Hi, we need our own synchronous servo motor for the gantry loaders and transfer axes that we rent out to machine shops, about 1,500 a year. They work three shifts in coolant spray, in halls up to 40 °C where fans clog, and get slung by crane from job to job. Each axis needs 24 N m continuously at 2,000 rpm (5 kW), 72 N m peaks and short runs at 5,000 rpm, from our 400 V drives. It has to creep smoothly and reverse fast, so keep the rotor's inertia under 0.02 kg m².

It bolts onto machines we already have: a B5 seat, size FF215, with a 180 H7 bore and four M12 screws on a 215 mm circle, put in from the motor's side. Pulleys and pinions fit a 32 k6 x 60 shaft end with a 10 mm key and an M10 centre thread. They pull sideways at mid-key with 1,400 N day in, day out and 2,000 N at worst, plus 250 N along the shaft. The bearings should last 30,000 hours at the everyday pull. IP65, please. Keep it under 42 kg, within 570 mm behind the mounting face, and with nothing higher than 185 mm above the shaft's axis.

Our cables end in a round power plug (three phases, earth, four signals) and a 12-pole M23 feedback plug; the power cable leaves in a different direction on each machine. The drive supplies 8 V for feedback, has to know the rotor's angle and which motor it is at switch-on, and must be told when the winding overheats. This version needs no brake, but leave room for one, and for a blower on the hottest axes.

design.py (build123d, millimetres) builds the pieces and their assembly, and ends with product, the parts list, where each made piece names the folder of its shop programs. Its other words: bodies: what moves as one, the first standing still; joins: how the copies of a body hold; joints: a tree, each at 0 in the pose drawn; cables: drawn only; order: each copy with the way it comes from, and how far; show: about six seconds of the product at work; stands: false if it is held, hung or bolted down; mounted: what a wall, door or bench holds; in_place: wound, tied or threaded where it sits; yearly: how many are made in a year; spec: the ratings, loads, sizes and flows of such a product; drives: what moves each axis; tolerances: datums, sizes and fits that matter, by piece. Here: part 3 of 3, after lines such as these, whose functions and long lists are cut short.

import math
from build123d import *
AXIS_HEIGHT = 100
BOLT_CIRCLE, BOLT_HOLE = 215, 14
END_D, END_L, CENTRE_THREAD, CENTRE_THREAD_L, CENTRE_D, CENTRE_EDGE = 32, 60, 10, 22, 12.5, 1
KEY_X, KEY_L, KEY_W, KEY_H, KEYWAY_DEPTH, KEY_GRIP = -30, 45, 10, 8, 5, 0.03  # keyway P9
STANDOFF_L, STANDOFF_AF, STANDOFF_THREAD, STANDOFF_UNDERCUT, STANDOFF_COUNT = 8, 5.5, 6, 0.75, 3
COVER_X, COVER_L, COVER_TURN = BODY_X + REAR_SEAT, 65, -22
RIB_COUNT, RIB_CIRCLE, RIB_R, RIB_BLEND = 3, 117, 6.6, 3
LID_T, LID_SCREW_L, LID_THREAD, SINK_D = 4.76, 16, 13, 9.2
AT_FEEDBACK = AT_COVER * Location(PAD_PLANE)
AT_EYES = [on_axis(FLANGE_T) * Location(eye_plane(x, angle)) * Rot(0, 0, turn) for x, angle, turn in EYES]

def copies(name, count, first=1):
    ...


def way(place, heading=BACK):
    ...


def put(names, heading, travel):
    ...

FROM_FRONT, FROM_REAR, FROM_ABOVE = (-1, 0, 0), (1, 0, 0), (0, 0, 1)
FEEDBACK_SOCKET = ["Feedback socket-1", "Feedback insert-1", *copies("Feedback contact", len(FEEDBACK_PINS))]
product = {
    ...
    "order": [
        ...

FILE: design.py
        put(copies("Coupling screw", 4, 5), FROM_REAR, 50),
        put(copies("Standoff", STANDOFF_COUNT), FROM_REAR, 10),
        put("Memory board-1", FROM_REAR, 10),
        put(copies("Board screw", STANDOFF_COUNT), FROM_REAR, 10),
        put("Encoder housing O-ring-1", FROM_REAR, 70),
        put("Encoder housing-1", FROM_REAR, 70),
        put(copies("Encoder housing screw", 4), FROM_REAR, 80),
        *[put(names, way(AT_FEEDBACK), 35) for names in ("Feedback gasket-1", FEEDBACK_SOCKET, copies("Feedback screw", 4), "Feedback dust cap-1")],
        *[put(names, FROM_REAR, 20) for names in ("Lid O-ring-1", "Encoder lid-1", copies("Lid screw", RIB_COUNT))],
        *[put(f"Lifting eye-{k + 1}", way(place), 30) for k, place in enumerate(AT_EYES)],
        put(["Rating plate-1", "Label-1"], (0, -1, 0), 10),
        put("Key-1", FROM_ABOVE, 15),
        put("Power dust cap-1", FROM_FRONT, 15),
    ],
    "show": [{"move": {"shaft": 90}, "seconds": 1}, {"move": {"shaft": -180}, "seconds": 1.5}, {"move": {"shaft": 1440}, "seconds": 3.5, "steady": True}],
    "stands": False,
    "mounted": ["Flange shield-1"],
    "spec": {
        "size": [END_L + COVER_X + COVER_L + LID_T, None, None], "volts": 400, "watts": 5000, "ip": 65,
        "grams": 38000,
        "mates": [["Flange shield-1", f"PCD {BOLT_CIRCLE}"], ["Shaft-1", f"M{CENTRE_THREAD}"]],
        "loads": [{"joint": "shaft", "newton_metres": 72}, {"on": "Shaft-1", "newtons": 2000, "way": [0, 0, -1], "at": [KEY_X, 0, AXIS_HEIGHT]}],
    },
}
